# Solar panel cleaning robot

**Who and why**
- Service crews who clean photovoltaic arrays on roofs and in fields. Today they brush by hand from ladders or from the modules.
- We want a remote-controlled robot that drives on the glass and scrubs it by roller brushing, wet or dry.

**Goals**
- Clean a strip at least 1.0 m wide per pass.
- Sweep at least 1,400 m² an hour on level glass, turns left out.
- Leave no more than 100 mm unbrushed between the swath and the machine's side.
- Run 3 hours on a charge, with a 24 V system.

**Ground**
- Slopes up to 15°, wet glass with a friction of 0.40.
- Gaps of 20 mm between modules, and clamps standing 10 mm above the glass.
- Nothing may scratch or overload the glass.

**Water**
- Mains hose with a G1/4 connection, 4 bar; the water parts must stand 6 bar.
- The robot drags the hose, which pulls with up to 3 kg in any direction.

**Safety**
- Stops by itself before the footprint of its running gear reaches the array's edge, forward and in reverse.
- Stands still when power is lost. Emergency stop on the machine.
- Safety rope anchor at the rear: 1,400 N backward, 600 N sideways.

**Size and handling**
- At most 1,350 mm across the direction of travel, 900 mm along it and 280 mm high, in every setting, to fit the van's shelf.
- At most 35 kg. Two people carry it, one at each side, with up to 200 N upward on each side.

**Environment**
- Outdoors in full sun, air up to 40 °C, IP65.

**Volume**
- 300 a year.

---

**What the slope asks for**

I start with 30 kg as a working mass. On 15° the slope pulls with 30 × 9.81 × sin 15° = 76 N, and the hose adds 29 N, so 105 N in all. The glass can return 0.40 × 284 = 114 N. Grip is the scarce thing here, and motor torque is not.

Wheels or tracks? Four wheels would carry 74 N each on a patch of perhaps 68 × 10 mm, or 108 kPa. Two tracks, 68 mm wide with 406 mm between end axles, average 5 kPa. Tracks also bridge the module gaps. I take two toothed rubber tracks with a soft ribbed tread.

One brush or two? I estimate a brush with its head at about 8.4 kg. A second set behind would bring the robot to 38 kg, over the limit. So there is one roller in front, 1,100 mm long and 130 mm across, pushed by a chassis only 540 mm wide over its tracks.

**Hull and track drives**

Each track motor is a 24 V, 100 W planetary unit with spring brake and encoder, 178 mm long. Two of them end to end between side plates 370 mm apart leave 14 mm, and that sets the hull's width. The hull is a folded tray of 2 mm 5052 between two 5 mm 6061 side plates. Both plates are the same piece. At 300 a year, laser cutting and folding suit this better than a large mould. The floor stands 17 mm above the glass, over the clamps.

The drive wheel has 20 teeth at 12.7 mm, so one turn moves 254 mm. At 125 rpm that is 32 m/min. Climbing takes 105 / 2 × 0.040 = 2.1 N m per wheel. Turning on dry glass with a friction of 0.8 takes about 2 N m. The gearmotor gives 6 N m rated and 12 peak.

The middle of the track lies 51 mm from the gearbox's face. I don't hang the belt's pull on the gearbox shaft at that lever. A flanged housing carries two 6903 bearings, the outer one within 1.5 mm of the track's middle. The drive shaft takes the motor's shaft in a socket with 0.1 mm of play, so only torque passes.

All wheels are sawn from extruded toothed bar, which saves cutting teeth, and then turned. The idler slides 12 mm forward for fitting the track and 4 mm back for tension. Its nut runs in a closed pocket inside the hull, so tensioning opens no seal.

**A brush twice as wide as its carrier**

A rectangular tube, 40 × 15 × 2 mm, runs behind the brush on two 4 mm arms. Half the brush's weight, 17 N, hangs about 400 mm outside an arm and bends the tube about 0.35 mm, its length between the arms included; the end that also carries the motor sags somewhat more. Each arm has an M6 pivot and an M6 clamp bolt in a slot 30 mm away. Head and brush make at most 8.4 × 9.81 × 0.23 = 19 N m, or about 320 N of friction at each clamp bolt. With 5 kN of preload and a friction of 0.15 the bolt holds 750 N. The arms are anodised, because paint would creep under the clamp.

The crew sets the height by hand: 1° presses the bristles 4 mm deeper. A floating head would follow steps between modules, but it needs guides and stops. I accept a fixed setting.

A motor in line with the brush would put about 180 mm of dead width at that end, against the 100 allowed. I lay it behind the brush instead and drive by a 04C chain, 1:1, in a closed case. The dead strip is then 73 mm at the chain and 28 mm at the other end. The motor gives 2 N m at 450 rpm, which is 31 N at the bristle tips.

That motor sits in a closed housing in the sun. Soft putty and a gap pad lead its heat into the housing, the beam and the hood. I estimate 1.35 W/K in all, so 50 W of loss gives 37 K above the air.

Eleven bought brush segments slide onto a square tube. Nylon grows with sun and water, so a wave spring closes the stack with 45 N and leaves 9 mm for growth. The left bearing floats 1.5 mm each way.

**Water and the hose**

A hose fixed at the rear would fall under a track at the first turn. It enters at a swivel on top, on the centre line. From there an 8 mm tube runs to a solenoid valve and a drilled bar behind the hood's lip. Six 1.1 mm fan nozzles stand 215 mm apart, and each wets about 270 mm of glass. At 4 bar the jets leave at 28 m/s, so the flow stays below 9.7 l/min.

**Finding the edge**

Sensors on the brush head would tilt with it. I put the front pair on arms of the hull, 105 mm ahead of the drive axle and 60 mm outside the tracks. An inclinometer sets the speed limit: 32 m/min on climbs of 5 to 8°, 25 near level and on steeper climbs, 9 steeper downhill. Above 8° of climb the controller also reverses the brush. Backward it allows 6 m/min, with the brush off. The longest stop is at 32 m/min on a 5° climb with the hose pulling forward: 37 mm of braking, 27 mm in 50 ms of lag, and 30 mm of lost echo that I let pass for gaps. That makes 94 mm.

**Power and wiring**

A 24 V, 25 Ah pack feeds a 40 A fuse, a contactor and three motor drivers; the motors' peaks together draw 39 A. With 2 A for the electronics the fuse sees 41 A, which it carries for so short a time. The pack has 35 cells of size 21700, 5 Ah each. Seven by five of them, standing, take about 154 × 110 × 70 mm of its 175 × 150 × 75 mm, which leaves room for the protection board. At 70 g each they weigh 2.45 kg of the pack's 3.3 kg. The stop button drops the contactor, both brakes and the valve. The brush motor and the valve have separate plugs in the front wall, with loops that follow the head.

**Cover, rails and making**

The cover is vacuum formed ASA on two friction hinges. It squeezes a 5 mm foam gasket to 3.6 mm, or 28%. Magnets hold its sides and a thumb screw its tail. Two aluminium rails outside the cover serve as handles. The robot is nose-heavy, so a front post may take nearly all of one side's 200 N. Its 5 mm pad then sees at most 200 × 17.5 / 83 = 42 MPa.

Brackets, hood and arms are laser-cut sheet; shafts and bearing seats are turned. Only the chain case and the rail caps are injection moulded. The case needs a rim, a ledge and a screw boss in one piece.

**Assembly and service**

Studs, nuts, switches and sockets go into the tray first, then side plates and sealant, before any motor is in the way. The gearmotors tilt in, then come drive housings, axles, electrics and wheels. With the idler forward, each track is walked on. The head is built aside and goes on last with four bolts. To change the brush, the left end arm comes off and the segments slide out.

**Check against the brief**

- Strip: met, 1,100 mm.
- Area: met on level, 25 m/min × 1.1 m = 1,650 m²/h. Up and down a 15° slope the average falls to about 870.
- Dead strip: met, 73 mm at worst.
- Run time: to be tested. Seven cells in series at 3.6 V and 25 Ah hold 630 Wh. At an estimated 170 W that is 3.7 h, where 20 Ah would last just under 3 h, with no reserve. At the full rated load of 410 W it is 1.5 h, so the draw must be measured at work.
- 15° wet: to be tested. Where the bristles sweep forward, they push back with 31 N at rated torque. With full hose pull the climb would then need a friction of 0.48, and at 0.40 it would end at about 11°. So above 8° of climb, where (41 + 29 + 31) / 291 = 0.35 still holds, the controller reverses the brush and keeps to 25 m/min. The bristles then pull uphill, and 105 / 284 = 0.37 is just enough on paper, but dirt goes towards the tracks, so the climb must be tried on wet, dirty glass.
- Standing without power: to be tested. The brakes lock the tracks, and 15° with the hose pulling downhill needs a friction of 0.37 out of 0.40. That is little margin, so the rope stays on.
- Emergency stop: met, a button on the rear wall.
- Edge, forward: to be tested. On paper it takes 94 of 105 mm, if the firmware keeps the speed limits. With the brush reversed, at 25 m/min on an 8° climb, it takes 27 + 21 + 30 = 78 mm, but the brush then throws water back at the front sensors, and they must be tried in that spray.
- Edge, reverse: missed. The rear sensors lead by only 43 mm and sit inside the tracks. Reversing down 15° at 12 m/min would take about 84 mm with the brush off, or 114 with the lost echo; with the brush turning at rated torque, 105 + 31 = 136 N would pull downhill against 114 N of grip, and the robot wouldn't stop. That is why reverse is held to 6 m/min with the brush off. The stop then takes 19 + 5 + 30 = 54 mm on paper, still more than the 43, and with under 10 N of grip to spare, so it must be tried on wet glass. Along edges the robot is driven forward only. The rear pair must go onto arms too, 90 mm behind the idler axle and 60 mm outside the tracks, which lead the safety rope past the sensors when it pulls sideways.
- Gaps and clamps: met for clearance while the tracks lie flat, almost 15 mm under the left end arm with the head fully lowered. Missed when a 10 mm clamp lifts the front road wheels: the nose-heavy robot pitches about its drive wheels, and the arm, 225 mm ahead of them, sinks 225 × 10 / 165 = 14 mm, almost to the glass. The slots in the head arms must end at 2.5° down instead of 5°, which leaves 11 mm. Crossing them is to be tested.
- Glass: to be tested, also with the grit that the reversed brush sweeps under the tracks.
- Water: G1/4 inlet met; 6 bar to be tested. The valve is rated 6 bar, the fittings 10, and the tube must be ordered to match. Swivel and cover still need a pull test with 3 kg on the hose in every direction, on a hot cover.
- Rope: to be tested. The eye is rated about 2,260 N straight and 1,130 N sideways; its 6 mm backing plate and the wall need a proof pull.
- Size: met, 1,201 mm across, 801 mm along, 251 mm high with the head raised.
- Mass: 30 kg estimated, to be weighed. That is 147 N per side on average. The brush drive, about 1.8 kg at 0.51 m from the centre line, shifts 1.8 × 9.81 × 0.51 / 0.444 = 20 N to the right rail, which makes 167 N there, within the 200 N. Rear sensor arms would add about 0.3 kg, which makes 169 N.
- IP65 and heat: to be tested. The motor housing's flat cap would shut the chain case's air duct, so a groove in the end of the motor tube, 2.5 mm wide and 4 mm deep, leads the air to the room behind the motor, where the breather sits. The liquid gasket must stay clear of that groove.
- Tooling for the two moulded parts: not costed.

**Open points**

The model below doesn't have this yet:
- Rear sensor arms: hold up release. A front arm turned round would begin 44 mm behind the idler axle, where the tightened track reaches almost 53. The arm's way round the track, the cut for it in the side plates, the sealed entry of the leads and the guard that carries the rope have to be worked out.
- Shorter slots in the head arms, for the clamps: hold up release too.

design.py (build123d, millimetres) builds the pieces and their assembly, and ends with product, the parts list, where each made piece names the folder of its shop programs. Its other words: bodies: what moves as one, the first standing still; joins: how the copies of a body hold; joints: a tree, each at 0 in the pose drawn; stops: copies that meet at the end of a range; couples: gears, screws, belts and cables; rolls: how it runs on the floor; cables: drawn only; order: each copy with the way it comes from, and how far; show: about six seconds of the product at work; along: threaded on before the wire is fixed; yearly: how many are made in a year; spec: the ratings, loads, sizes and flows of such a product; drives: what moves each axis; tools: tool points with their payload. Part 1 of 4:

FILE: design.py
"""Tracked solar panel cleaning robot with one front roller brush."""

import math
from functools import cache

from build123d import *


ROBOT = Rot(0, 0, -90)  # it drives toward -x; the sizes are in its own frame: x along the brush to its left, y backward, z up
SIDES = (1, -1)  # left, right
UP, DOWN, FORWARD, BACK, LEFT, RIGHT = (0, 0, 1), (0, 0, -1), (0, -1, 0), (0, 1, 0), (1, 0, 0), (-1, 0, 0)

# ---- Standards and fits
G18, G14 = 9.73, 13.16  # pipe threads G1/8 and G1/4
CLEAR = {3: 3.4, 4: 4.5, 5: 5.5, 6: 6.6, 8: 9, 10: 11}  # clearance holes, ISO 273
PITCH = {3: 0.5, 4: 0.7, 5: 0.8, 6: 1, 8: 1.25, G18: 0.907}
CORE = {3: 2.5, 4: 3.3, 5: 4.2, 6: 5, 8: 6.8, G18: 8.8}  # tap drills
CLINCH_HOLE = {4: 5.4, 5: 6.4}
BEARINGS = {"6001": (12, 28, 8, 17.1), "6803": (17, 26, 5, 19.9), "6903": (17, 30, 7, 21.2), "608": (8, 22, 7, 12.5), "6800": (10, 19, 5, 12.9)}  # bore, outside, width, inner ring
CIRCLIPS = {22: (1, 23), 28: (1.2, 29.4), 30: (1.2, 31.4)}  # DIN 472: thickness, groove diameter
KEYS = {3: (10, 1.8, 1.4), 4: (10, 2.5, 1.8), 5: (14, 3, 2.3)}  # DIN 6885 A by width: length, depth in the shaft, depth in the hub
WASHER_T = 1.6  # ISO 7089 M6
SMALL_WASHER_T = 0.8  # ISO 7089 M4
END_WASHER_D, END_WASHER_T = 17, 3  # under an M8 end screw, it covers the whole face of a 6001's inner ring: 100 MPa at 10 kN
PILOT_PLAY = 0.04  # off the diameter of a spigot
PLUG_PLAY = 0.3  # of a plug in a drawn tube
PANEL_PLAY = 0.3  # round a thread in a laser-cut hole
TIGHT = 0.01  # of a key, a dowel, and a steel ring on a steel shaft
WHEEL_TIGHT = 0.02  # of an outer ring in an aluminium wheel, N7, with retaining compound: a third of it or more is left at 60 C
SLIP = 0.01  # off a journal that its bearing slides onto by hand, g6
SHORT = 0.3  # a shaft ends so far inside what its end screw clamps
LEAD_IN = 0.5
EDGE_BREAK = 0.3  # on the cut edges of pieces that are too long to tumble
DRAFT = 1  # on moulded pieces

# ---- Hull
PLATE_X, PLATE_T = 190, 5  # outer face and thickness of a side plate
INNER_X = PLATE_X - PLATE_T
HULL_FRONT, HULL_REAR = -282, 267
HULL_BOTTOM, HULL_TOP = 17, 112
PLATE_REAR = 273
PLATE_CUT = 35  # the lower corners, behind the wheels
TRAY_T, TRAY_R, RELIEF = 2, 2, 2  # sheet, bend radius and bend relief
FLOOR_Z = HULL_BOTTOM + TRAY_T
LEDGE_Z, LEDGE_W = 58, 42  # the ledges carry the edge sensors and the breather
LIP_W = 20  # under the gasket
SEAM_W, SEAM_T = 6, 3  # the bead of sealant along each side plate
WALL_FLANGE, WALL_FLANGE_Z = 26, (66, 107)
FLOOR_FLANGE, FLOOR_FLANGE_Y = 23, (-172, 160)
ROAD_Y, ROAD_Z = 38.1, 29.5  # the road wheels' axles
WALL_SCREWS = [(y, z) for y in (HULL_FRONT + 17, HULL_REAR - 17) for z in (74, 101)]
FLOOR_SCREWS = [(y, ROAD_Z) for y in (-160, -90, 85, 145)]
CROSS_AT = [(-58, 102), (-19, 68), (169, 68)]  # the lower two hold the battery between them
CROSS_D, CROSS_TAP = 10, 12
BOLT_Z = 105  # the row of bolts along the top of a side plate
PIVOT_Y, SPARE_Y, CLAMP_SPAN = -194, 203, 30
HEAD_BOLTS = [PIVOT_Y, PIVOT_Y - CLAMP_SPAN]
SPARE_BOLTS = [SPARE_Y, SPARE_Y - CLAMP_SPAN]  # for an attachment at the rear
FRONT_SCREWS = [(s * 172, 96) for s in SIDES]  # x and z, for an attachment on the front wall
SPACER_D, SPACER_L = 17, 5
NUT_PLATE_W, NUT_PLATE_T = 13, 6  # lets the head come off with the cover shut

# ---- Tracks and wheels: pitch and cord line of an H belt, with deeper teeth
TRACK_PITCH = 12.7
WHEEL_TEETH, ROAD_TEETH, SPAN_TEETH = 20, 10, 32
WHEEL_Y, WHEEL_Z = SPAN_TEETH * TRACK_PITCH / 2, 48.5  # the end wheels' axles
PITCH_R = WHEEL_TEETH * TRACK_PITCH / 2 / math.pi
TRACK_X, TRACK_W = 236, 68
LAND_R, TOOTH_H, TREAD_H = 39.8, 3.8, 2  # the track's inside round an end wheel, its teeth, and its ribs
RIDGE_W, RIDGE_H, GROOVE_W = 4, 5.5, 5  # the guide ridge, and its groove in every wheel
WHEEL_W = 66
WHEEL_X = TRACK_X - WHEEL_W / 2
WHEEL_D, WHEEL_ROOT_D, WHEEL_GROOVE_D = 79.5, 71.2, 67  # the cords run 0.69 over the rim
ROAD_D, ROAD_ROOT_D, ROAD_GROOVE_D = 41.4, 33.4, 29
WHEEL_GAP, ROAD_GAP = (4, 6.8), (4.4, 8.8)  # between two teeth, at root and rim
TOOTH_R = 0.8  # at the root and the tip of a wheel's teeth
RIM_D, RECESS_D = 58, 59  # inside the rim: as extruded, and as machined
SPOKES, SPOKE_W, SPOKE_RECESS = 5, 4, 4
IDLER_HUB_D, DRIVE_HUB_D = 36, 26
DRIVE_HUB_Z = (43, 60)  # from the wheel's inner face
IDLER_CORE_D, DRIVE_CORE_D, ROAD_CORE_D = 22, 12, 17  # the profiles' holes
INNER_BEARING_Z, OUTER_BEARING_END = 3, 62  # from a free wheel's inner face
AXLE_Z = WHEEL_X - PLATE_X  # from the side plate to that face
AXLE_PILOT_D, AXLE_PILOT_L = 12, 4
IDLER_FLANGE_D, IDLER_FLANGE_L = 34, 12
ROAD_FLANGE_D, ROAD_FLANGE_L = 22, 10
ROAD_TAPS = (5, 11), (6, 14)  # thread and depth at the tip, and at the pilot
IDLER_BORE, IDLER_SCREW_L = 8.2, 90  # one screw through the axle clamps it from outside
TENSION_TRAVEL = (-12, 4)  # forward it slackens the track by 24, of which the guide ridge needs 17 to pass over the idler
SLIDE_NUT_L, SLIDE_NUT_H, SLIDE_NUT_T = 16, 24, 8  # slides in a shut pocket behind the slot
POCKET_DEEP, POCKET_WALL, POCKET_PLAY = 10, 4, 0.5
BLOCK_Y, BLOCK_SCREWS = (82, 144), (91, 114)  # the tensioner's block
BLOCK_H, BLOCK_T = 16, 20
JACK_L, JACK_TAP, JACK_IN = 60, 8.5, 7  # a stud, fast in the flange of the idler's axle
JACK_OFF, JACK_HOLE_L = 8, 24  # from the side plate; its free end slides in the block
JACK_NUT_T, JACK_LOCK_T = 4.7, 2.5  # its nut and lock nut stay at the block, ahead of the idler at every setting, where a spanner reaches them through the track
JACK_END_Y = WHEEL_Y - IDLER_FLANGE_D / 2 + JACK_IN

# ---- Track drive
MOTOR_D, MOTOR_PCD, MOTOR_PILOT_D = 56, 46, 34  # the face of a 56 mm planetary gearbox
MOTOR_SHAFT_D, MOTOR_SHAFT_L = 12, 25
MOTOR_KEY_Z, MOTOR_KEY_L = 10, 16
GEARBOX_L, CAN_L, BRAKE_L, ENCODER_L = 56, 88, 24, 10
HOUSING_NOSE_D, HOUSING_L = 37, 55
HOUSING_FLANGE, HOUSING_PILOT_L = 6, 2.5
HUB_SHAFT_D, HUB_SEAT_D, HUB_BEARING_W = BEARINGS["6903"][:3]
HUB_BEARING_Z, HUB_SPACER_L = 24, 10  # from the side plate; the outer bearing lies under the middle of the track
HUB_BEARING_STEP = HUB_BEARING_W + HUB_SPACER_L
HUB_BEARING_END = HUB_BEARING_Z + HUB_BEARING_STEP + HUB_BEARING_W
SEAL_BORE, SEAL_D, SEAL_W = 20, 28, 6  # DIN 3760
SOCKET_D, SOCKET_DEPTH, SOCKET_SLOT_W = 24, 22, 4.05  # the drive shaft's end that takes the motor's
SOCKET_BORE = MOTOR_SHAFT_D + 0.1  # the key drives; the play keeps the wheel's load off the gearbox
WHEEL_SEAT_D, SHAFT_TAP = 14, (5, 13)
WHEEL_SEAT_Z = [AXLE_Z + z for z in DRIVE_HUB_Z]
SEAL_SLEEVE_L = WHEEL_SEAT_Z[0] - HUB_BEARING_END

# ---- Rails
RAIL_X, RAIL_Y, RAIL_Z = 222, -12, 139  # the middle of the underside
RAIL_L = 344
RAIL_SECTION = [(8.5, 0), (17, 20), (12, 27)]  # half of it
RAIL_WALL, RAIL_FLOOR = 3, 6
CAP_T = 3
CAP_PLUG, CAP_WALL, CAP_PLAY = 8, 2, 0.2
POST_SPAN, POST_W, POST_T = 291, 20, 10
POST_FOOT_Z, POST_STEP = 98.5, 1.5  # the step clears the cover
POST_REACH, POST_PAD = 40, 5
POST_Y = [RAIL_Y + s * POST_SPAN / 2 for s in (-1, 1)]

# ---- Cover
COVER_Z, COVER_DRAFT = 113.5, 3
COVER_WALL = 3.3
SKIRT_H, FACET_SLOPE = 20, 33
CROWN_H, CROWN_FLAT = 56.5, (-174, -34)
CROWN_FRONT_R, CROWN_REAR_R = 1100, 1370
NOSE_R, NOSE_TOP_R, TAIL_R = 20, 8, 9  # the corners in plan
CREASE_R = 6
COVER_TOP = COVER_Z + CROWN_H
GASKET_EDGES = (0, 6), (PLATE_T, 13)  # outer and inner, from the cover's sides and ends: it lies on the side plates and on the flats of the tray's lips
GASKET_T, GASKET_GAP = 5, 3.6  # free, and under the shut cover
COVER_RIM = HULL_TOP + GASKET_GAP - COVER_Z
FRAME_T, FRAME_INSET = 4, (14, 16)  # the frame that widens the cover's rim: its opening from the sides and ends
MAGNET_D, MAGNET_X, MAGNET_EAR_D, MAGNET_GAP = 20, 171, 28, 0.3  # four hold the cover's sides down, with 35 N each against 27 N of the gasket
STRIKE_W, STRIKE_T, STRIKE_REACH, STRIKE_FOOT = 22, 1.5, 25, 7  # under the nuts of the rail posts
HINGE_X, HINGE_L, HINGE_LEAF = 85, 62, 18
HINGE_R, HINGE_T = 4.5, 3
HINGE_HOLES, HINGE_HOLE_V = 40, 12
HINGE_Y, HINGE_Z = HULL_FRONT - HINGE_R, COVER_Z - 0.5
HINGE_SCREWS = [s * HINGE_X + k * HINGE_HOLES / 2 for s in SIDES for k in (1, -1)]
TONGUE_W, TONGUE_T = 36, 3  # the lock at the rear
TONGUE_UP, TONGUE_DOWN, COLLAR_D = 17, 25, 10
TONGUE_HOLES, TONGUE_HOLE_V, LOCK_Z = 20, 11, 98
KEYHOLE_D, KEYHOLE_SINK_D = COLLAR_D + 0.4, 14  # the countersink lets the collar catch a tail that stands 2.4 high, and draws it down
KEYHOLE_V = LOCK_Z - COVER_Z + 0.1

# ---- Water
SWIVEL_Y = -104
OUTLET_TURN, INLET_TURN = 50, 180  # to the left from straight ahead, and from x
BACKING_HOLES = (114, 120)
BACKING_W, BACKING_L, BACKING_T = 130, 136, 3
BACKING_Z = COVER_TOP - COVER_WALL - BACKING_T
COLUMN_D, COLUMN_H, OUTLET_H = 18, 31, 16  # the swivel's post, from the backing plate
COLUMN_FLAT, COLUMN_FLAT_H, PORT_D = 7.5, 17, 5  # the outlet's seat, and the bore that leads to it
COLUMN_PLAY, COLUMN_SCREW_SPAN, COLUMN_TAP = 0.5, 11, 8.5
PORT_THREAD, BRANCH_L = 6, 11
STEM_H, ELBOW_H, INLET_L = 15, 20, 28
VALVE_X, VALVE_W = 48, -10  # the valve sits in the open, behind the cross beam
VALVE_L, VALVE_DEEP, VALVE_H, VALVE_PORT_U = 30, 28, 24, 16
VALVE_HOLES, VALVE_BORE, COIL_W, COIL_L = 18, 4, 22, 30
BEND_REACH, BEND_H = 12, 20  # its two push-in elbows
HOSE_D, FITTING_H = 8, 21
NOZZLES, NOZZLE_PITCH, NOZZLE_W = 6, 215, 74.8
NOZZLE_X = [NOZZLE_PITCH * (k - (NOZZLES - 1) / 2) for k in range(NOZZLES)]
NOZZLE_THREAD, NOZZLE_L, NOZZLE_TIP_D = 8.5, 14, 8
NOZZLE_NUT_T, NOZZLE_MOUTH = 6, 9
MANIFOLD_L, MANIFOLD_DEEP, MANIFOLD_H = 1120, 21, 13
MANIFOLD_BORE_U, MANIFOLD_PLUG = 11, 10
FEED_X = VALVE_X + VALVE_L / 2 + BEND_REACH
GROMMET_HOLE, GROMMET_W = 20, 45  # where the hose goes through the hood

# ---- Brush head: u runs back from the brush's axis along the arms, w is square to it
HEAD_TILT, HEAD_REACH = 10, 230
HEAD_DOWN, HEAD_UP = 5, 25  # its travel
HEAD = ROBOT * Location((0, PIVOT_Y, BOLT_Z), (HEAD_TILT, 0, 0)) * Location((0, -HEAD_REACH, 0))
BRUSH_D, BRUSH_X = 130, -526
SEGMENTS, SEGMENT_L = 11, 100
TUFT_ROWS, TUFTS, TUFT_W = 12, 60, 4
BRUSH_L = SEGMENTS * SEGMENT_L
BRUSH_END = BRUSH_X + BRUSH_L
SPRING_BORE, SPRING_D, SPRING_L = 36, 44, 12  # a wave spring closes the stack with 45 N; it lets it grow by 9, of which sun and water take 8.1 at 126 N
CORE_X, CORE_L = BRUSH_X - SPRING_L, BRUSH_L + SPRING_L
CORE_W, CORE_WALL = 25, 2
PLUG_L, PIN_D, PIN_AT = 40, 5, 15  # a journal in the core: epoxy fills its play, and the pin secures it
JOURNAL_BAR_D = 28
JOURNAL_D, CUP_SEAT_D, BRUSH_BEARING_W = BEARINGS["6001"][:3]
DISC_D, DISC_T, DISC_HUB_D = 56, 3, 17
DISC_STEP_D, DISC_STEP = 22, 1.5  # the drive disc's shoulder for its seal sleeve
DISC_RING, DISC_RING_SEAT = (JOURNAL_D, 1.5), (14.4, 2)  # the O-ring between that disc and its journal: bore and cord, and its seat
HOOD_L, HOOD_T, HOOD_R = 1164, 1.5, 1.5
HOOD_SCREW = (-574, 44)  # x and w of the small screw at its right end
BEAM_U, BEAM_T, BEAM_H = 72, 15, 40
BEAM_WALL, BEAM_BOLT_W = 2, 10
CRUSH_D = 8  # sleeves take the bolts' load across the tube
BEAM_REAR = BEAM_U + BEAM_T
LIP_U = -24
HOOD_LINE = [(-14, 67.1), (LIP_U + HOOD_T / 2, 67.1), (LIP_U + HOOD_T / 2, 82.4), (40, 86.4), (BEAM_U - HOOD_T / 2, 60.7), (BEAM_U - HOOD_T / 2, -BEAM_H / 2)]  # middle of the sheet
ARM_X, ARM_T, ARM_R = PLATE_X + SPACER_L, 4, 5
ARM_H, ARM_TAIL = 38, 16
ARM_FLANGE, ARM_BOLT_X = 36, 176
ARM_EYE_U, ARM_EYE_D = 113, 12  # for the brush motor's cable
END_X, END_T, END_R = 599, 2.5, 2.5  # the left end arm
END_H, END_FLANGE, END_BACK = 53, 15, 36
END_NOSE_U, END_CORNER_U = -28, -20
END_BOLT_X, HOOD_BOLT_X = 572, 370
DRIVE_X, DRIVE_T = -560, 4  # inner face and thickness of the drive plate
BEAM_X = (DRIVE_X, END_X - END_T - END_R - 1)
BEAM_PLUG_L, BEAM_PLUG_TAP, PLUG_BOLT = 45, 14, 32
PLUG_SCREW_W, DOWEL_W, DOWEL_D, DOWEL_L = 8, 15, 3, 10  # two dowels clock the drive plate
DOWEL_IN, DOWEL_DEEP, DOWEL_HOLE = 6.5, 8, DOWEL_D + 0.02
DOWEL_FLOAT = 0.4  # each way: the lower dowel stands in a slot that points at the upper one
CUP_PILOT_D, CUP_LIP_D, CUP_PROUD = 30, 23, 3  # the brush's bearing cups; the left one stands out of its arm
CUP_D, CUP_L, CUP_FLOOR, CUP_PCD = 44, 11.5, 0.5, 38
DRIVE_CUP_D, DRIVE_CUP_PCD = 50, 43
CUP_NOSE_D, CUP_NOSE_L = 34, 17  # the right one has a nose for the shaft seal; the disc before it flings the water off
CUP_FLOAT, CUP_PLAY = 1.5, 0.08  # the left bearing slides so far each way, and may tilt half a degree

# ---- Brush drive
CHAIN_PITCH, CHAIN_ROLLER = 6.35, 3.3  # chain 04C
CHAIN_LINKS, SPROCKET_TEETH = 52, 17
CHAIN_R, SPROCKET_STEP = CHAIN_PITCH / 2 / math.sin(math.pi / SPROCKET_TEETH), 360 / SPROCKET_TEETH
MOTOR_U = (CHAIN_LINKS - SPROCKET_TEETH) / 2 * CHAIN_PITCH
SPROCKET_X, SPROCKET_L, SPROCKET_T = DRIVE_X - 8, 14, 2.8
SPROCKET_HUB_D, SET_SCREW_Z, SPROCKET_SPACER_D = 26, 4.5, 16
BRUSH_MOTOR_D, BRUSH_MOTOR_PCD, BRUSH_PILOT_D = 42, 35, 25  # the face of a 42 mm planetary gearbox
BRUSH_SHAFT_D, BRUSH_GEARBOX_L, BRUSH_CAN_L = 10, 45, 70
MOTOR_SHIFT = 2.5  # backward in its slots, which takes up 1.5% of the chain
CASE_H, CASE_REAR, CASE_DEEP = 58, 140, 37
CASE_R, CASE_SCREW_U = 10, 54
CASE_WALL, CASE_RIM, CASE_FLOOR = 4.2, 1.5, 3.5  # the ledge inside the rim covers the whole gasket
CASE_GASKET, GASKET_SQUEEZE = 3, 0.8  # foam
CASE_RIB_W, CASE_RIB_H = 2, 6  # carries the screw's pull from its boss to the walls
BOSS_RING, BOSS_RING_SEAT = (7, 1.5), (10.2, 1.15)  # the O-ring under that boss: bore and cord, and its seat
SLEEVE_L = 50  # the motor's housing lies on the back of the beam
MOTOR_TUBE_L, MOTOR_CAP_T = 104, 4
BOX_BORE, BOX_TAP = BRUSH_MOTOR_D + 0.4, 14
BOX_SCREWS = [(MOTOR_U + u, s * 20) for u in (18 + MOTOR_SHIFT, -18) for s in SIDES]
DUCT_AT, DUCT_D = (MOTOR_U - 11, 22.5), 3
AIR_GROOVE_W, AIR_GROOVE_DEEP = 2.5, 4  # from the duct to the room behind the motor, where the breather is
TUBE_SCREWS = [(MOTOR_TUBE_L / 2 + k * 32, s * 14) for k in SIDES for s in SIDES]  # along the motor tube, and w: they draw it onto the beam
TUBE_TAP, ACCESS_D = 13, 7.5  # their heads lie inside the beam
HEAT_PAD_L, HEAT_PAD_H, HEAT_PAD_T = 100, 20, 1  # leads the motor's heat into beam and hood
PAD_RECESS = 0.75  # the housing's lands leave the pad so thick
GLAND_THREAD, GLAND_W = 12, 11  # M12 x 1.5; in the cap the breather sits as far below the motor's axis
HOOD_NOTCH_W = CASE_H / 2 + 1

# ---- Electrics
BATTERY_W, BATTERY_L, BATTERY_H = 150, 175, 75
BATTERY_Y, PACK_SOCKET_X, PACK_SOCKET_Y, PACK_SOCKET_H = 75, 50, 62.5, 8
STRAP_T, STRAP_R, STRAP_W = 1.5, 1.5, 40
STRAP_FOOT, STRAP_HOLES = 22, 22
PAD_L, PAD_T, STRAP_H = 140, 6, BATTERY_H + 4  # foam under the strap presses the pack down
STRAP_STUD_X = BATTERY_W / 2 + 16
EAR_T, TERMINAL_H = 3, 7  # of the potted units
DRIVER_AT = [(x, -122) for x in (-40, -95, -150)]  # left track, right track, brush
DRIVER_HOLES, DRIVER_H = 66, 22
DRIVER_SOCKETS = {"supply": (10, 19), "motor": (0, -19), "signals": (16, -19)}
BUS_AT, BUS_HOLES, BUS_H = (-95, -52), 100, 20
BAR_SPAN = 14  # from the plus to the minus bar
CONTACTOR_AT, CONTACTOR_HOLES, CONTACTOR_H = (-140, 30), 50, 40
CONTACTOR_POSTS = {"in": (9, 10), "out": (9, -10), "coil plus": (-10, 10), "coil minus": (-10, -10)}
FUSE_AT, LOGIC_FUSE_AT, FUSE_HOLES, FUSE_H = (-140, 120), (-112, 120), 60, 22
FUSE_POSTS = [(0, 17.5), (0, -17.5)]
RADIO_AT, RADIO_H = (135, 20), 12
TILT_AT, TILT_HOLES, TILT_H = (155, 85), 40, 14  # the inclinometer
UNIT_STUDS = ([(x, y + s * DRIVER_HOLES / 2) for x, y in DRIVER_AT for s in SIDES] + [(BUS_AT[0] + s * BUS_HOLES / 2, BUS_AT[1]) for s in SIDES]
              + [(CONTACTOR_AT[0], CONTACTOR_AT[1] + s * CONTACTOR_HOLES / 2) for s in SIDES] + [(x, y + s * FUSE_HOLES / 2) for x, y in (FUSE_AT, LOGIC_FUSE_AT) for s in SIDES]
              + [(TILT_AT[0], TILT_AT[1] + s * TILT_HOLES / 2) for s in SIDES])
STRAP_STUDS = [(s * STRAP_STUD_X, BATTERY_Y + k * STRAP_HOLES / 2) for s in SIDES for k in SIDES]
BOARD_AT, BOARD_W, BOARD_L = (100, -112), 140, 90
BOARD_R, BOARD_T = 3, 1.6
BOARD_HOLES = [(x, y) for x in (-65, 0, 65) for y in (-40, 40)]
STANDOFF_L, STANDOFF_D = 10, 4.2
BOARD_Z = HULL_BOTTOM + STANDOFF_L
SOCKET_PITCH = {"PH": 2, "XH": 2.5, "XA": 2.5, "VH": 3.96}  # by JST series
SOCKETS = {  # keyed sockets on the board: middle, series and number of pins; those that take the same plug have the same pin-out and voltage
    "right front sensor": (-53, -39, "XH", 3), "right brake": (-39, -39, "XH", 2), "right encoder": (-23, -39, "XH", 4), "valve": (-10, -39, "XH", 2),
    "left encoder": (15, -39, "XH", 4), "left brake": (34, -39, "XH", 2), "left front sensor": (52, -39, "XH", 3),
    "supply": (-54, 39, "VH", 2), "contactor": (-42, 39, "XH", 2), "stop": (-30, 39, "XA", 2), "right rear sensor": (-15, 39, "XH", 3),
    "lamp": (14, 39, "XH", 2), "left rear sensor": (31, 39, "XH", 3), "radio": (50, 39, "PH", 3), "inclinometer": (52, 22, "PH", 3),
    "left driver": (-61, -24, "PH", 4), "right driver": (-61, -11, "PH", 4), "brush driver": (-61, 2, "PH", 4)}
SENSOR_D, SENSOR_UP, SENSOR_LEAD = 18, 32, 26  # M18 x 1
SENSOR_AT = [(s * 162, HULL_REAR - LEDGE_W / 2) for s in SIDES]  # the rear pair
FRONT_SENSOR_X, FRONT_SENSOR_Y = 330, -308  # the front pair, outside and ahead of the tracks
BRACKET_Y, BRACKET_T = (-286, -262), 5  # their arms, under the front ledge
BRACKET_ROOT_X, BRACKET_KNEE_X, BRACKET_EYE_D = 98, 270, 30
BRACKET_STUDS = [(110, -270), (170, -270)]
SENSOR_GLAND_X = 135  # where their leads enter the front wall
VENT_AT, VENT_THREAD = (75, HULL_REAR - LEDGE_W / 2), 12
PANEL = {"stop": (-100, 22), "lamp": (68, 16), "charge": (100, 16), "switch": (136, 22)}  # on the rear wall: x and thread
PANEL_Z, PANEL_DEEP = 85, 36
STOP_STEM, STOP_NECK, STOP_DEEP = 20, 18, 47
GUARD_W, GUARD_H, GUARD_DEEP = 78, 44, 43  # two cheeks stand 4 over the stop button and carry the safety rope past it
GUARD_T, GUARD_R, GUARD_CORNER = 3, 4, 8
GUARD_HOLE, GUARD_STUD_SPAN = 31, 46
GUARD_STUDS = [(PANEL["stop"][0] + s * GUARD_STUD_SPAN / 2, PANEL_Z) for s in SIDES]
EYE_Z, EYE_THREAD, EYE_SHANK = 74, 10, 25  # for the safety rope
EYE_PLATE_L, EYE_PLATE_W, EYE_PLATE_T = 100, 23, 6  # spreads its pull over the rear wall
SOCKET_X, SIGNAL_X = -42, -8  # the brush head's sockets in the front wall: motor and valve
SOCKET_Z, SOCKET_THREAD, SOCKET_DEEP = 78, 16, 20
PLUG_NOSE, PLUG_BOOT = 8, 24


# ---------------------------------------------------------------- sketches and places

def place(point, way, across=None):
    return Plane(origin=point, z_dir=way, x_dir=across).location


def side(s, x, y, z, turn=0):
    """On the left (1) or right (-1), with the piece's z pointing outward and its y up."""
    return place((s * x, y, z), (s, 0, 0), (0, s, 0)) * Rot(0, 0, turn)


FLIP = Rot(180, 0, 0)


def polar(r, degrees):
    return r * math.cos(math.radians(degrees)), r * math.sin(math.radians(degrees))


def bolt_circle(pcd):
    return [polar(pcd / 2, a) for a in (45, 135, 225, 315)]


def contour(steps):
    """Corners (diameter, z) of a turned outline; a third number chamfers that corner."""
    points = []
    for k, (d, z, *size) in enumerate(steps):
        if not size:
            points.append((d, z))
            continue
        for other in (steps[k - 1], steps[(k + 1) % len(steps)]):
            way = Vector((other[0] - d) / 2, other[1] - z).normalized() * size[0]
            points.append((round(d + 2 * way.X, 3), round(z + way.Y, 3)))
    return points


def half_section(steps):
    with BuildSketch(Plane.XZ) as section:
        with BuildLine():
            Polyline(*[(d / 2, z) for d, z in contour(steps)], close=True)
        make_face()
    return section.sketch


def turned(steps):
    with BuildPart() as part:
        revolve(half_section(steps), Axis.Z)
    return part.part


def rounded(corners, plane=Plane.XY):
    """A polygon of corners (x, y); a third number rounds that corner."""
    with BuildSketch(plane) as outline:
        with BuildLine():
            Polyline(*[c[:2] for c in corners], close=True)
        make_face()
        for x, y, *r in corners:
            if r:
                fillet(outline.vertices().sort_by_distance((x, y, 0))[0], r[0])
    return outline.sketch


def folded(line, t, r, plane, lining=0):
    """The section of a sheet that is folded along a middle line, with a lining on its left."""
    points = [Vector(*p) for p in line]
    ways = [(b - a).normalized() for a, b in zip(points, points[1:])]
    faces = []
    for s, more in ((1, lining), (-1, 0)):
        corners = []
        for p, a, b in zip(points, ways[:1] + ways, ways + ways[-1:]):
            q = p + Vector(-a.Y - b.Y, a.X + b.X) * (s * (t / 2 + more) / (1 + a.dot(b)))
            turn = s * a.cross(b).Z
            corners.append((q.X, q.Y) if abs(turn) < 1e-9 else (q.X, q.Y, max(r - more, 0.5) if turn > 0 else r + t + more))
        faces += corners[::s]
    return rounded(faces, plane)


def drill_depth(d, thread):
    return thread + 3 * PITCH[d]


def tapped(d, thread):
    """A blind tapped hole, down from z = 0."""
    deep = drill_depth(d, thread)
    with BuildPart() as hole:
        revolve(half_section([(0, 0), (d, 0), (d, -thread), (CORE[d], -thread), (CORE[d], -deep), (0, -deep - CORE[d] / 2 * math.tan(math.radians(20)))]), Axis.Z)
    return hole.part


def rod(d, z0, z1):
    with BuildPart() as part:
        with Locations((0, 0, (z0 + z1) / 2)):
            Cylinder(d / 2, abs(z1 - z0))
    return part.part


def hexagon(flats, z0, z1):
    with BuildPart() as part:
        with BuildSketch(Plane.XY.offset(z0)):
            RegularPolygon(flats / 2, 6, major_radius=False)
        extrude(amount=z1 - z0)
        edge = 0.09 * flats
        revolve(half_section([(0, z0), (flats * 0.98, z0), (flats * 1.2, z0 + edge * 0.7), (flats * 1.2, z1 - edge * 0.7), (flats * 0.98, z1), (0, z1)]), Axis.Z, mode=Mode.INTERSECT)
    return part.part


def keyway(width, length, floor, z):
    """A round-ended keyway that opens toward +x; the key sits tight in it."""
    with BuildPart() as slot:
        with BuildSketch(Plane.YZ.offset(floor)):
            with Locations((0, z)):
                SlotOverall(length, width - TIGHT, rotation=90)
        extrude(amount=20)
    return slot.part


# ---------------------------------------------------------------- hull

PLATE_OUTLINE = [(HULL_FRONT, HULL_TOP, 2), (HULL_FRONT, LEDGE_Z, 2), (BRACKET_Y[1] + 2, LEDGE_Z, 2), (HULL_FRONT + PLATE_CUT, HULL_BOTTOM, 10),
                 (PLATE_REAR - PLATE_CUT, HULL_BOTTOM, 10), (PLATE_REAR, HULL_BOTTOM + PLATE_CUT, 10), (PLATE_REAR, HULL_TOP, 2)]
MOTOR_SCREWS = [(a - WHEEL_Y, b + WHEEL_Z) for a, b in bolt_circle(MOTOR_PCD)]
ROAD_AT = [(-ROAD_Y, ROAD_Z), (ROAD_Y, ROAD_Z)]
SLOT_MIDDLE, SLOT_SPAN = sum(TENSION_TRAVEL) / 2, TENSION_TRAVEL[1] - TENSION_TRAVEL[0]


def make_side_plate():
    """The paint is masked under the arm spacers, and on both sides of the idler's slot, where its flange and the slide nut bear."""
    with BuildPart() as plate:
        with BuildSketch():
            add(rounded(PLATE_OUTLINE))
            with Locations(*WALL_SCREWS, *FLOOR_SCREWS, *CROSS_AT, *MOTOR_SCREWS, *[(y, WHEEL_Z) for y in BLOCK_SCREWS]):
                Circle(CLEAR[5] / 2, mode=Mode.SUBTRACT)
            with Locations(*[(y, BOLT_Z) for y in HEAD_BOLTS + SPARE_BOLTS + POST_Y]):
                Circle(CLEAR[6] / 2, mode=Mode.SUBTRACT)
            with Locations(*ROAD_AT):
                Circle(AXLE_PILOT_D / 2, mode=Mode.SUBTRACT)
            with Locations((-WHEEL_Y, WHEEL_Z)):
                Circle(MOTOR_PILOT_D / 2, mode=Mode.SUBTRACT)
            with Locations((WHEEL_Y + SLOT_MIDDLE, WHEEL_Z)):
                SlotCenterToCenter(SLOT_SPAN, AXLE_PILOT_D + 0.3, mode=Mode.SUBTRACT)
        extrude(amount=PLATE_T)
        chamfer([e for face in plate.faces().filter_by(Plane.XY) for e in face.outer_wire().edges()], EDGE_BREAK)
    return plate.part


def tray_end(y, inward):
    """Middle line of one end of the tray: lip, wall, ledge and riser."""
    half = TRAY_T / 2
    wall, riser = y + inward * half, y + inward * (LEDGE_W + half)
    return [(y + inward * LIP_W, HULL_TOP - half), (wall, HULL_TOP - half), (wall, LEDGE_Z + half), (riser, LEDGE_Z + half), (riser, HULL_BOTTOM + half)]


TRAY_LINE = tray_end(HULL_FRONT, 1) + tray_end(HULL_REAR, -1)[::-1]
STANDOFF_AT = [(BOARD_AT[0] + x, BOARD_AT[1] + y) for x, y in BOARD_HOLES]
FLOOR_HOLES = [(*p, 4) for p in UNIT_STUDS + STRAP_STUDS] + [(*p, STANDOFF_D) for p in STANDOFF_AT]
FRONT_HOLES = ([(x, HINGE_Z - HINGE_HOLE_V, CLINCH_HOLE[4]) for x in HINGE_SCREWS] + [(x, SOCKET_Z, SOCKET_THREAD + PANEL_PLAY) for x in (SOCKET_X, SIGNAL_X)]
               + [(s * SENSOR_GLAND_X, SOCKET_Z, GLAND_THREAD + PANEL_PLAY) for s in SIDES] + [(*p, CLINCH_HOLE[5]) for p in FRONT_SCREWS])
LEDGE_STUDS = [(s * x, y) for s in SIDES for x, y in BRACKET_STUDS]
LEDGE_HOLES = [(*p, SENSOR_D + PANEL_PLAY) for p in SENSOR_AT] + [(*VENT_AT, VENT_THREAD + PANEL_PLAY)] + [(*p, 5) for p in LEDGE_STUDS]
REAR_HOLES = [(x, PANEL_Z, d + PANEL_PLAY) for x, d in PANEL.values()] + [(0, LOCK_Z, CLINCH_HOLE[5]), (0, EYE_Z, CLEAR[EYE_THREAD])] + [(*p, 4) for p in GUARD_STUDS]
FLANGE_HOLES = [(*p, CLINCH_HOLE[5]) for p in WALL_SCREWS + FLOOR_SCREWS] + [(*p, CLEAR[6]) for p in ROAD_AT]
FLANGE_ROOT = INNER_X - TRAY_T - TRAY_R


@cache
def make_hull_tray():
    """The holes in its flanges are drilled after folding, to the pattern of the side plates."""
    half, edge = TRAY_T / 2, INNER_X - TRAY_T / 2
    with BuildPart() as tray:
        extrude(folded(TRAY_LINE, TRAY_T, TRAY_R, Plane.YZ), INNER_X, both=True)
        for s in SIDES:
            low, high = FLOOR_FLANGE_Y
            with Locations((s * INNER_X, (low + high) / 2, HULL_BOTTOM + half)):
                Box(2 * (INNER_X - FLANGE_ROOT + 1), high - low + 2 * RELIEF, 2 * TRAY_T, mode=Mode.SUBTRACT)
            line = [(s * (FLANGE_ROOT - 2), HULL_BOTTOM + half), (s * edge, HULL_BOTTOM + half), (s * edge, HULL_BOTTOM + FLOOR_FLANGE)]
            extrude(folded(line, TRAY_T, TRAY_R, Plane.XZ.offset(-low)), high - low, dir=BACK)
            low, high = WALL_FLANGE_Z
            for y, inward in ((HULL_FRONT, 1), (HULL_REAR, -1)):
                with Locations((s * INNER_X, y, (LEDGE_Z + HULL_TOP) / 2)):  # corner relief, through both bends of the wall
                    Box(2 * (INNER_X - FLANGE_ROOT + 1), 2 * (TRAY_T + TRAY_R + 1), HULL_TOP - LEDGE_Z + 2, mode=Mode.SUBTRACT)
                line = [(s * (FLANGE_ROOT - 2), y + inward * half), (s * edge, y + inward * half), (s * edge, y + inward * WALL_FLANGE)]
                extrude(folded(line, TRAY_T, TRAY_R, Plane.XY.offset(low)), high - low, dir=UP)
        for plane, holes in ((Plane.XY.offset(HULL_BOTTOM), FLOOR_HOLES), (Plane.XY.offset(LEDGE_Z), LEDGE_HOLES),
                             (Plane.XZ.offset(-HULL_FRONT), FRONT_HOLES), (Plane.XZ.offset(-HULL_REAR), REAR_HOLES), (Plane.YZ.offset(INNER_X), FLANGE_HOLES), (Plane.YZ.offset(-INNER_X), FLANGE_HOLES)):
            with BuildSketch(plane):
                for a, b, d in holes:
                    with Locations((a, b)):
                        Circle(d / 2)
            extrude(amount=TRAY_T, both=True, mode=Mode.SUBTRACT)
    return tray.part


def flange_faces(more=0):
    """Where the tray's flanges lie on a side plate, and so much more all round."""
    with BuildSketch() as faces:
        for (y0, y1), (z0, z1) in ((FLOOR_FLANGE_Y, (HULL_BOTTOM, HULL_BOTTOM + FLOOR_FLANGE)), ((HULL_FRONT, HULL_FRONT + WALL_FLANGE), WALL_FLANGE_Z), ((HULL_REAR - WALL_FLANGE, HULL_REAR), WALL_FLANGE_Z)):
            with Locations(((y0 + y1) / 2, (z0 + z1) / 2)):
                Rectangle(y1 - y0 + 2 * more, z1 - z0 + 2 * more)
    return faces.sketch


def make_seam_seal(s):
    """Sealant goes on the tray's edges and flanges before the bare side plate is screwed on. In the still empty hull one unbroken bead is then laid
    against the plate, along the tray, over the bend reliefs and round each flange, and struck off where the gearbox will lie."""
    plate, inward = Plane.YZ.offset(s * INNER_X), (-s, 0, 0)
    with BuildPart() as seal:
        extrude(plate * flange_faces(SEAM_T), TRAY_T, dir=inward)
        extrude(plate * flange_faces(), TRAY_T, dir=inward, mode=Mode.SUBTRACT)
        extrude(rounded(TRAY_LINE, plate), TRAY_T, dir=inward, mode=Mode.INTERSECT)
        extrude(folded(TRAY_LINE, TRAY_T, TRAY_R, plate, SEAM_T), SEAM_W, dir=inward)
        extrude(plate.offset(-s * TRAY_T) * flange_faces(), SEAM_W, dir=inward, mode=Mode.SUBTRACT)
        with Locations(side(s, INNER_X, -WHEEL_Y, WHEEL_Z)):
            Cylinder(MOTOR_D / 2 + PANEL_PLAY, 4 * SEAM_W, mode=Mode.SUBTRACT)
        add(make_hull_tray(), mode=Mode.SUBTRACT)
    return seal.part


def make_sensor_bracket():
    """It holds a front sensor square to the glass, however the head is set; turned over, it serves on the right."""
    middle, width, eye = sum(BRACKET_Y) / 2, BRACKET_Y[1] - BRACKET_Y[0], (FRONT_SENSOR_X, FRONT_SENSOR_Y)
    with BuildPart() as bracket:
        with BuildSketch() as plan:
            add(folded([(BRACKET_ROOT_X, middle), (BRACKET_KNEE_X, middle), eye], width, width, Plane.XY))
            fillet(plan.vertices().group_by(Axis.X)[0], 5)
            with Locations(eye):
                Circle(BRACKET_EYE_D / 2)
                Circle((SENSOR_D + PANEL_PLAY) / 2, mode=Mode.SUBTRACT)
            with Locations(*BRACKET_STUDS):
                Circle(CLEAR[5] / 2, mode=Mode.SUBTRACT)
        extrude(amount=BRACKET_T / 2, both=True)
    return bracket.part


GUARD_LINE = [(s * (GUARD_W - GUARD_T) / 2, z) for s in (-1, 1) for z in (GUARD_T / 2, GUARD_DEEP)[::s]]


def make_stop_guard():
    """A channel, open above and below for the hand."""
    with BuildPart() as guard:
        extrude(folded(GUARD_LINE, GUARD_T, GUARD_R, Plane.XZ), GUARD_H / 2, both=True)
        fillet(guard.edges().filter_by(Axis.X).group_by(Axis.Z)[-1], GUARD_CORNER)
        Hole(GUARD_HOLE / 2)
        with GridLocations(GUARD_STUD_SPAN, 1, 2, 1):
            Hole(CLEAR[4] / 2)
    return guard.part


def make_cross_member():
    with BuildPart() as bar:
        Cylinder(CROSS_D / 2, 2 * INNER_X)
        with Locations(Pos(0, 0, INNER_X), FLIP * Pos(0, 0, INNER_X)):
            add(tapped(5, CROSS_TAP), mode=Mode.SUBTRACT)
    return bar.part


def make_arm_spacer():
    with BuildPart() as spacer:
        revolve(half_section([(CLEAR[6], 0), (SPACER_D, 0), (SPACER_D, SPACER_L, LEAD_IN), (CLEAR[6], SPACER_L)]), Axis.Z)
    return spacer.part


def make_nut_plate():
    with BuildPart() as plate:
        with BuildSketch():
            SlotCenterToCenter(CLAMP_SPAN, NUT_PLATE_W)
        extrude(amount=NUT_PLATE_T)
        with GridLocations(CLAMP_SPAN, 1, 2, 1):
            Hole(3)  # M6
    return plate.part


def make_eye_plate():
    with BuildPart() as plate:
        with BuildSketch():
            RectangleRounded(EYE_PLATE_L, EYE_PLATE_W, 4)
            Circle(CLEAR[EYE_THREAD] / 2, mode=Mode.SUBTRACT)
        extrude(amount=EYE_PLATE_T)
    return plate.part


STRAP_LINE = [(s * x, z) for s in (-1, 1) for x, z in [(BATTERY_W / 2 + 2 + STRAP_FOOT, STRAP_T / 2), (BATTERY_W / 2 + 2.5, STRAP_T / 2), (BATTERY_W / 2 + 2.5, STRAP_H + STRAP_T / 2)][::-s]]


def make_battery_strap():
    with BuildPart() as strap:
        extrude(folded(STRAP_LINE, STRAP_T, STRAP_R, Plane.XZ), STRAP_W / 2, both=True)
        with GridLocations(2 * STRAP_STUD_X, STRAP_HOLES, 2, 2):
            Hole(CLEAR[4] / 2, 2 * STRAP_T)
    return strap.part


def make_control_board():
    """It has a conformal coat."""
    with BuildPart() as board:
        with BuildSketch():
            RectangleRounded(BOARD_W, BOARD_L, BOARD_R)
            with Locations(*BOARD_HOLES):
                Circle(1.6, mode=Mode.SUBTRACT)
        extrude(amount=BOARD_T)
    return board.part


# ---------------------------------------------------------------- wheels and axles

def toothed(d, root_d, gap, teeth):
    """The outline of an extruded pulley bar; a gap points down."""
    with BuildSketch() as outline:
        Circle(d / 2)
        rim = math.sqrt(d * d - gap[1] ** 2) / 2
        with PolarLocations(0, teeth, start_angle=-90):
            add(rounded([(root_d / 2, -gap[0] / 2, TOOTH_R), (rim, -gap[1] / 2), (d, -gap[1] / 2), (d, gap[1] / 2), (rim, gap[1] / 2), (root_d / 2, gap[0] / 2, TOOTH_R)]), mode=Mode.SUBTRACT)
        fillet([v for v in outline.vertices() if math.hypot(v.X, v.Y) > d / 2 - 0.01], TOOTH_R)
    return outline.sketch


def wheel_section(hub_d, core_d):
    with BuildSketch() as windows:
        Circle(RIM_D / 2)
        Circle(hub_d / 2, mode=Mode.SUBTRACT)
        with PolarLocations(RIM_D / 2, SPOKES):
            Rectangle(RIM_D, SPOKE_W, mode=Mode.SUBTRACT)
        fillet(windows.vertices(), 2)
    with BuildSketch() as section:
        add(toothed(WHEEL_D, WHEEL_ROOT_D, WHEEL_GAP, WHEEL_TEETH))
        add(windows.sketch, mode=Mode.SUBTRACT)
        Circle(core_d / 2, mode=Mode.SUBTRACT)
    return section.sketch


def road_section():
    with BuildSketch() as section:
        add(toothed(ROAD_D, ROAD_ROOT_D, ROAD_GAP, ROAD_TEETH))
        Circle(ROAD_CORE_D / 2, mode=Mode.SUBTRACT)
    return section.sketch


def guide_groove(d):
    low, high = (WHEEL_W - GROOVE_W) / 2, (WHEEL_W + GROOVE_W) / 2
    return half_section([(d, low), (2 * d, low), (2 * d, high), (d, high)])


def circlip_groove(d, z):
    t, groove = CIRCLIPS[d]
    other = d - 1 if groove > d else d + 1
    return half_section([(other, z), (groove, z), (groove, z + t + 0.1), (other, z + t + 0.1)])


def wheel_seats(inner, outer, core_d):
    """The bearing seat in each face of a free wheel. The axle's shoulder keeps the inner bearing in, a circlip the outer one."""
    small, large = BEARINGS[inner], BEARINGS[outer]
    return [[(d + 2 * LEAD_IN, face), (d, face + math.copysign(LEAD_IN, floor - face)), (d, floor), (core_d, floor)]
            for d, face, floor in ((small[1] - WHEEL_TIGHT, 0, INNER_BEARING_Z + small[2]), (large[1] - WHEEL_TIGHT, WHEEL_W, OUTER_BEARING_END - large[2]))]


IDLER_SEATS, ROAD_SEATS = wheel_seats("6803", "6001", IDLER_CORE_D), wheel_seats("6800", "608", ROAD_CORE_D)


def bored(steps):
    return half_section([(0, steps[0][1]), *steps, (0, steps[-1][1])])


def make_idler_wheel():
    with BuildPart() as wheel:
        extrude(wheel_section(IDLER_HUB_D, IDLER_CORE_D), WHEEL_W, dir=UP)
        revolve(guide_groove(WHEEL_GROOVE_D), Axis.Z, mode=Mode.SUBTRACT)
        for seat in IDLER_SEATS:
            revolve(bored(seat), Axis.Z, mode=Mode.SUBTRACT)
        revolve(circlip_groove(BEARINGS["6001"][1], OUTER_BEARING_END), Axis.Z, mode=Mode.SUBTRACT)
        with BuildSketch(Plane.XY.offset(WHEEL_W)):  # the spokes stand back from the face
            Circle(RECESS_D / 2)
            Circle((IDLER_HUB_D - 1) / 2, mode=Mode.SUBTRACT)
        extrude(amount=-SPOKE_RECESS, mode=Mode.SUBTRACT)
    return wheel.part


def make_road_wheel():
    with BuildPart() as wheel:
        extrude(road_section(), WHEEL_W, dir=UP)
        revolve(guide_groove(ROAD_GROOVE_D), Axis.Z, mode=Mode.SUBTRACT)
        for seat in ROAD_SEATS:
            revolve(bored(seat), Axis.Z, mode=Mode.SUBTRACT)
        revolve(circlip_groove(BEARINGS["608"][1], OUTER_BEARING_END), Axis.Z, mode=Mode.SUBTRACT)
    return wheel.part


def make_drive_wheel():
    low, high = DRIVE_HUB_Z
    with BuildPart() as wheel:
        extrude(wheel_section(DRIVE_HUB_D, DRIVE_CORE_D), WHEEL_W, dir=UP)
        revolve(guide_groove(WHEEL_GROOVE_D), Axis.Z, mode=Mode.SUBTRACT)
        revolve(bored([(RECESS_D, WHEEL_W), (RECESS_D, high), (WHEEL_SEAT_D, high), (WHEEL_SEAT_D, low, LEAD_IN), (RECESS_D, low), (RECESS_D, 0)]), Axis.Z, mode=Mode.SUBTRACT)
        Box(WHEEL_SEAT_D / 2 + KEYS[5][2], 5, WHEEL_W, align=(Align.MIN, Align.CENTER, Align.MIN), mode=Mode.SUBTRACT)
    return wheel.part


def axle_outline(inner, outer, flange_d, flange_l, pilot_d):
    """From the tip to the pilot. The outer bearing is clamped on its shoulder, the inner one floats."""
    small, large = BEARINGS[inner], BEARINGS[outer]
    tip, seat = AXLE_Z + OUTER_BEARING_END - SHORT, AXLE_Z + INNER_BEARING_Z
    shoulder = AXLE_Z + OUTER_BEARING_END - large[2]
    return [(0, tip), (large[0] - SLIP, tip, LEAD_IN), (large[0] - SLIP, shoulder), (small[0] - 0.3, shoulder), (small[0] - 0.3, seat + small[2] + 2), (small[0] - SLIP, seat + small[2] + 1), (small[0] - SLIP, seat - 0.5),
            (small[0] + 2.5, seat - 0.5), (small[0] + 2.5, flange_l), (flange_d, flange_l, LEAD_IN), (flange_d, 0), (pilot_d, 0), (pilot_d, -AXLE_PILOT_L, LEAD_IN), (0, -AXLE_PILOT_L)]


IDLER_AXLE = axle_outline("6803", "6001", IDLER_FLANGE_D, IDLER_FLANGE_L, AXLE_PILOT_D)
ROAD_AXLE = axle_outline("6800", "608", ROAD_FLANGE_D, ROAD_FLANGE_L, AXLE_PILOT_D - PILOT_PLAY)

def make_idler_axle():
    with BuildPart() as axle:
        revolve(half_section(IDLER_AXLE), Axis.Z)
        Hole(IDLER_BORE / 2)
        with Locations(place((IDLER_FLANGE_D / 2, 0, JACK_OFF), LEFT)):
            add(tapped(5, JACK_TAP), mode=Mode.SUBTRACT)
    return axle.part


END_WASHER = [(IDLER_BORE, 0), (END_WASHER_D, 0), (END_WASHER_D, END_WASHER_T, LEAD_IN), (IDLER_BORE, END_WASHER_T)]


def make_end_washer():
    with BuildPart() as washer:
        revolve(half_section(END_WASHER), Axis.Z)
    return washer.part


def make_road_axle():
    with BuildPart() as axle:
        revolve(half_section(ROAD_AXLE), Axis.Z)
        with Locations((0, 0, ROAD_AXLE[0][1])):
            add(tapped(*ROAD_TAPS[0]), mode=Mode.SUBTRACT)
        with Locations(Pos(0, 0, ROAD_AXLE[-1][1]) * FLIP):
            add(tapped(*ROAD_TAPS[1]), mode=Mode.SUBTRACT)
    return axle.part


def make_slide_nut():
    with BuildPart() as nut:
        with BuildSketch():
            RectangleRounded(SLIDE_NUT_L, SLIDE_NUT_H, 2)
        extrude(amount=SLIDE_NUT_T)
        Hole(4)  # M8
    return nut.part


def make_slot_cap():
    """Bonded over the idler's slot inside the hull, it keeps the slide nut from turning and the water out; tensioning leaves its seam alone."""
    length, high = SLOT_SPAN + SLIDE_NUT_L + 2 * POCKET_PLAY, SLIDE_NUT_H + 2 * POCKET_PLAY
    with BuildPart() as cap:
        with BuildSketch():
            RectangleRounded(length + 2 * POCKET_WALL, high + 2 * POCKET_WALL, 2 + POCKET_WALL)
        extrude(amount=POCKET_DEEP + POCKET_WALL / 2)
        with BuildSketch():
            RectangleRounded(length, high, 2)
        extrude(amount=POCKET_DEEP, mode=Mode.SUBTRACT)
    return cap.part


def make_tension_block():
    """x runs along the robot, z outward from the side plate."""
    with BuildPart() as block:
        with Locations((sum(BLOCK_Y) / 2, 0, BLOCK_T / 2)):
            Box(BLOCK_Y[1] - BLOCK_Y[0], BLOCK_H, BLOCK_T)
        with Locations(*[(y, 0) for y in BLOCK_SCREWS]):
            Hole(CLEAR[5] / 2)
        with Locations(place((BLOCK_Y[1], 0, JACK_OFF), LEFT)):
            Hole(CLEAR[5] / 2, JACK_HOLE_L)
    return block.part


HOUSING_OUTSIDE = [(SEAL_D, HOUSING_L), (HOUSING_NOSE_D, HOUSING_L, LEAD_IN), (HOUSING_NOSE_D, HOUSING_FLANGE), (MOTOR_D, HOUSING_FLANGE, LEAD_IN), (MOTOR_D, 0),
                   (MOTOR_PILOT_D - PILOT_PLAY, 0), (MOTOR_PILOT_D - PILOT_PLAY, -HOUSING_PILOT_L, LEAD_IN), (SEAL_D, -HOUSING_PILOT_L)]
HOUSING_BORE = [(HUB_SEAT_D + 0.6, -HOUSING_PILOT_L), (HUB_SEAT_D + 0.6, HUB_BEARING_Z - 5), (HUB_SEAT_D, HUB_BEARING_Z - 4), (HUB_SEAT_D, HUB_BEARING_END),  # two 6903, then the seal
                (SEAL_D, HUB_BEARING_END), (SEAL_D, HOUSING_L - LEAD_IN), (SEAL_D + 2 * LEAD_IN, HOUSING_L)]
HOUSING_CLIP_Z = HUB_BEARING_Z - CIRCLIPS[HUB_SEAT_D][0] - 0.1


def make_drive_housing():
    with BuildPart() as housing:
        revolve(half_section(HOUSING_OUTSIDE), Axis.Z)
        revolve(bored(HOUSING_BORE), Axis.Z, mode=Mode.SUBTRACT)
        revolve(circlip_groove(HUB_SEAT_D, HOUSING_CLIP_Z), Axis.Z, mode=Mode.SUBTRACT)
        with Locations(*bolt_circle(MOTOR_PCD)):
            Hole(CLEAR[5] / 2)
    return housing.part


SHAFT_TIP, SHAFT_STEP, SHAFT_BUTT = WHEEL_SEAT_Z[1] - SHORT, WHEEL_SEAT_Z[0] - SHORT, -1
DRIVE_SHAFT = [(0, SHAFT_TIP), (WHEEL_SEAT_D - 0.02, SHAFT_TIP, LEAD_IN), (WHEEL_SEAT_D - 0.02, SHAFT_STEP), (HUB_SHAFT_D + TIGHT, SHAFT_STEP, LEAD_IN), (HUB_SHAFT_D + TIGHT, HUB_BEARING_Z),
               (HUB_SHAFT_D + 3, HUB_BEARING_Z), (HUB_SHAFT_D + 3, HUB_BEARING_Z - 4), (SOCKET_D, HUB_BEARING_Z - 4, LEAD_IN), (SOCKET_D, SHAFT_BUTT), (0, SHAFT_BUTT)]
SHAFT_SOCKET = [(SOCKET_BORE + 2 * LEAD_IN, SHAFT_BUTT), (SOCKET_BORE, SHAFT_BUTT + LEAD_IN), (SOCKET_BORE, SHAFT_BUTT + SOCKET_DEPTH)]
SOCKET_SLOT_END = MOTOR_KEY_Z + MOTOR_KEY_L / 2 + 0.5


def make_drive_shaft():
    with BuildPart() as shaft:
        revolve(half_section(DRIVE_SHAFT), Axis.Z)
        revolve(bored(SHAFT_SOCKET), Axis.Z, mode=Mode.SUBTRACT)
        with Locations((0, 0, SHAFT_TIP)):
            add(tapped(*SHAFT_TAP), mode=Mode.SUBTRACT)
        add(keyway(5, KEYS[5][0], WHEEL_SEAT_D / 2 - KEYS[5][1], sum(WHEEL_SEAT_Z) / 2), mode=Mode.SUBTRACT)
        add(keyway(SOCKET_SLOT_W, 2 * SOCKET_SLOT_END, MOTOR_SHAFT_D / 2 - 1, 0), mode=Mode.SUBTRACT)  # open slot for the motor's key
    return shaft.part


HUB_SPACER = [(HUB_SHAFT_D + 0.2, 0), (SEAL_BORE, 0), (SEAL_BORE, HUB_SPACER_L), (HUB_SHAFT_D + 0.2, HUB_SPACER_L)]
SEAL_SLEEVE = [(HUB_SHAFT_D, 0), (SEAL_BORE, 0), (SEAL_BORE, SEAL_SLEEVE_L - 1.2), (SEAL_BORE - 0.8, SEAL_SLEEVE_L), (HUB_SHAFT_D, SEAL_SLEEVE_L)]  # a taper leads the lips on


def make_hub_spacer():
    with BuildPart() as spacer:
        revolve(half_section(HUB_SPACER), Axis.Z)
    return spacer.part


def make_seal_sleeve():
    """Hardened and ground for the seal's lips. In a track drive the wheel's screw clamps hub, sleeve, inner rings and spacer against the shaft's shoulder."""
    with BuildPart() as sleeve:
        revolve(half_section(SEAL_SLEEVE), Axis.Z)
    return sleeve.part


# ---------------------------------------------------------------- rails

def rail_outline(inset=0, floor=0, r=1.5, plane=Plane.XY):
    with BuildSketch() as outline:
        Polygon(*RAIL_SECTION, *[(-x, y) for x, y in RAIL_SECTION[::-1]], align=None)
        if inset:
            offset(amount=-inset, kind=Kind.INTERSECTION)
        if floor:
            Rectangle(100, 2 * floor, mode=Mode.SUBTRACT)
        fillet(outline.vertices(), r)
    return plane * outline.sketch


def make_rail():
    with BuildPart() as rail:
        extrude(rail_outline(), RAIL_L / 2 - CAP_T, both=True)
        extrude(rail_outline(RAIL_WALL, RAIL_FLOOR), RAIL_L / 2, both=True, mode=Mode.SUBTRACT)
        with Locations(*[place((0, 0, s * POST_SPAN / 2), FORWARD) for s in SIDES]):
            Hole(2.5, RAIL_FLOOR + 1)  # M5
    return rail.part


def make_rail_cap():
    with BuildPart() as cap:
        extrude(rail_outline(), CAP_T - 1, dir=UP)
        loft([rail_outline(plane=Plane.XY.offset(CAP_T - 1)), rail_outline(1, plane=Plane.XY.offset(CAP_T))], ruled=True)
        lean = CAP_PLUG * math.tan(math.radians(DRAFT))
        for insets, mode in (((CAP_PLAY, CAP_PLAY + lean), Mode.ADD), ((CAP_WALL, CAP_WALL - lean), Mode.SUBTRACT)):
            loft([rail_outline(RAIL_WALL + k, RAIL_FLOOR + k, plane=Plane.XY.offset(z)) for k, z in zip(insets, (0, -CAP_PLUG))], ruled=True, mode=mode)
        fillet(cap.faces().filter_by(Plane.XY).group_by(Axis.Z)[1].sort_by(SortBy.AREA).filter_by(lambda f: not f.inner_wires())[0].edges(), 0.7)
    return cap.part


POST_H = RAIL_Z - BOLT_Z
POST_OUTLINE = [(0, POST_FOOT_Z - BOLT_Z, 1), (POST_T, POST_FOOT_Z - BOLT_Z, 1), (POST_T, POST_H - POST_PAD, 4.5), (POST_REACH, POST_H - POST_PAD, 1), (POST_REACH, POST_H, 1),
                (POST_STEP, POST_H, 3), (POST_STEP, HULL_TOP - BOLT_Z + 2, 4.5), (0, HULL_TOP - BOLT_Z - 0.5)]


def make_rail_post():
    """x points outward from the side plate, y up from the bolt."""
    with BuildPart() as post:
        extrude(rounded(POST_OUTLINE), POST_W / 2, both=True)
        with Locations(place((0, 0, 0), LEFT)):
            Hole(CLEAR[6] / 2)
        with Locations(place((RAIL_X - PLATE_X, POST_H, 0), BACK)):
            Hole(CLEAR[5] / 2, 2 * POST_PAD)
    return post.part


# ---------------------------------------------------------------- cover and swivel

def cover_plan(inset, z, nose_r, tail_r):
    x, front, rear = PLATE_X - inset, HULL_FRONT + inset, HULL_REAR - inset
    return rounded([(-x, front, nose_r), (x, front, nose_r), (x, rear, tail_r), (-x, rear, tail_r)], Plane.XY.offset(z))
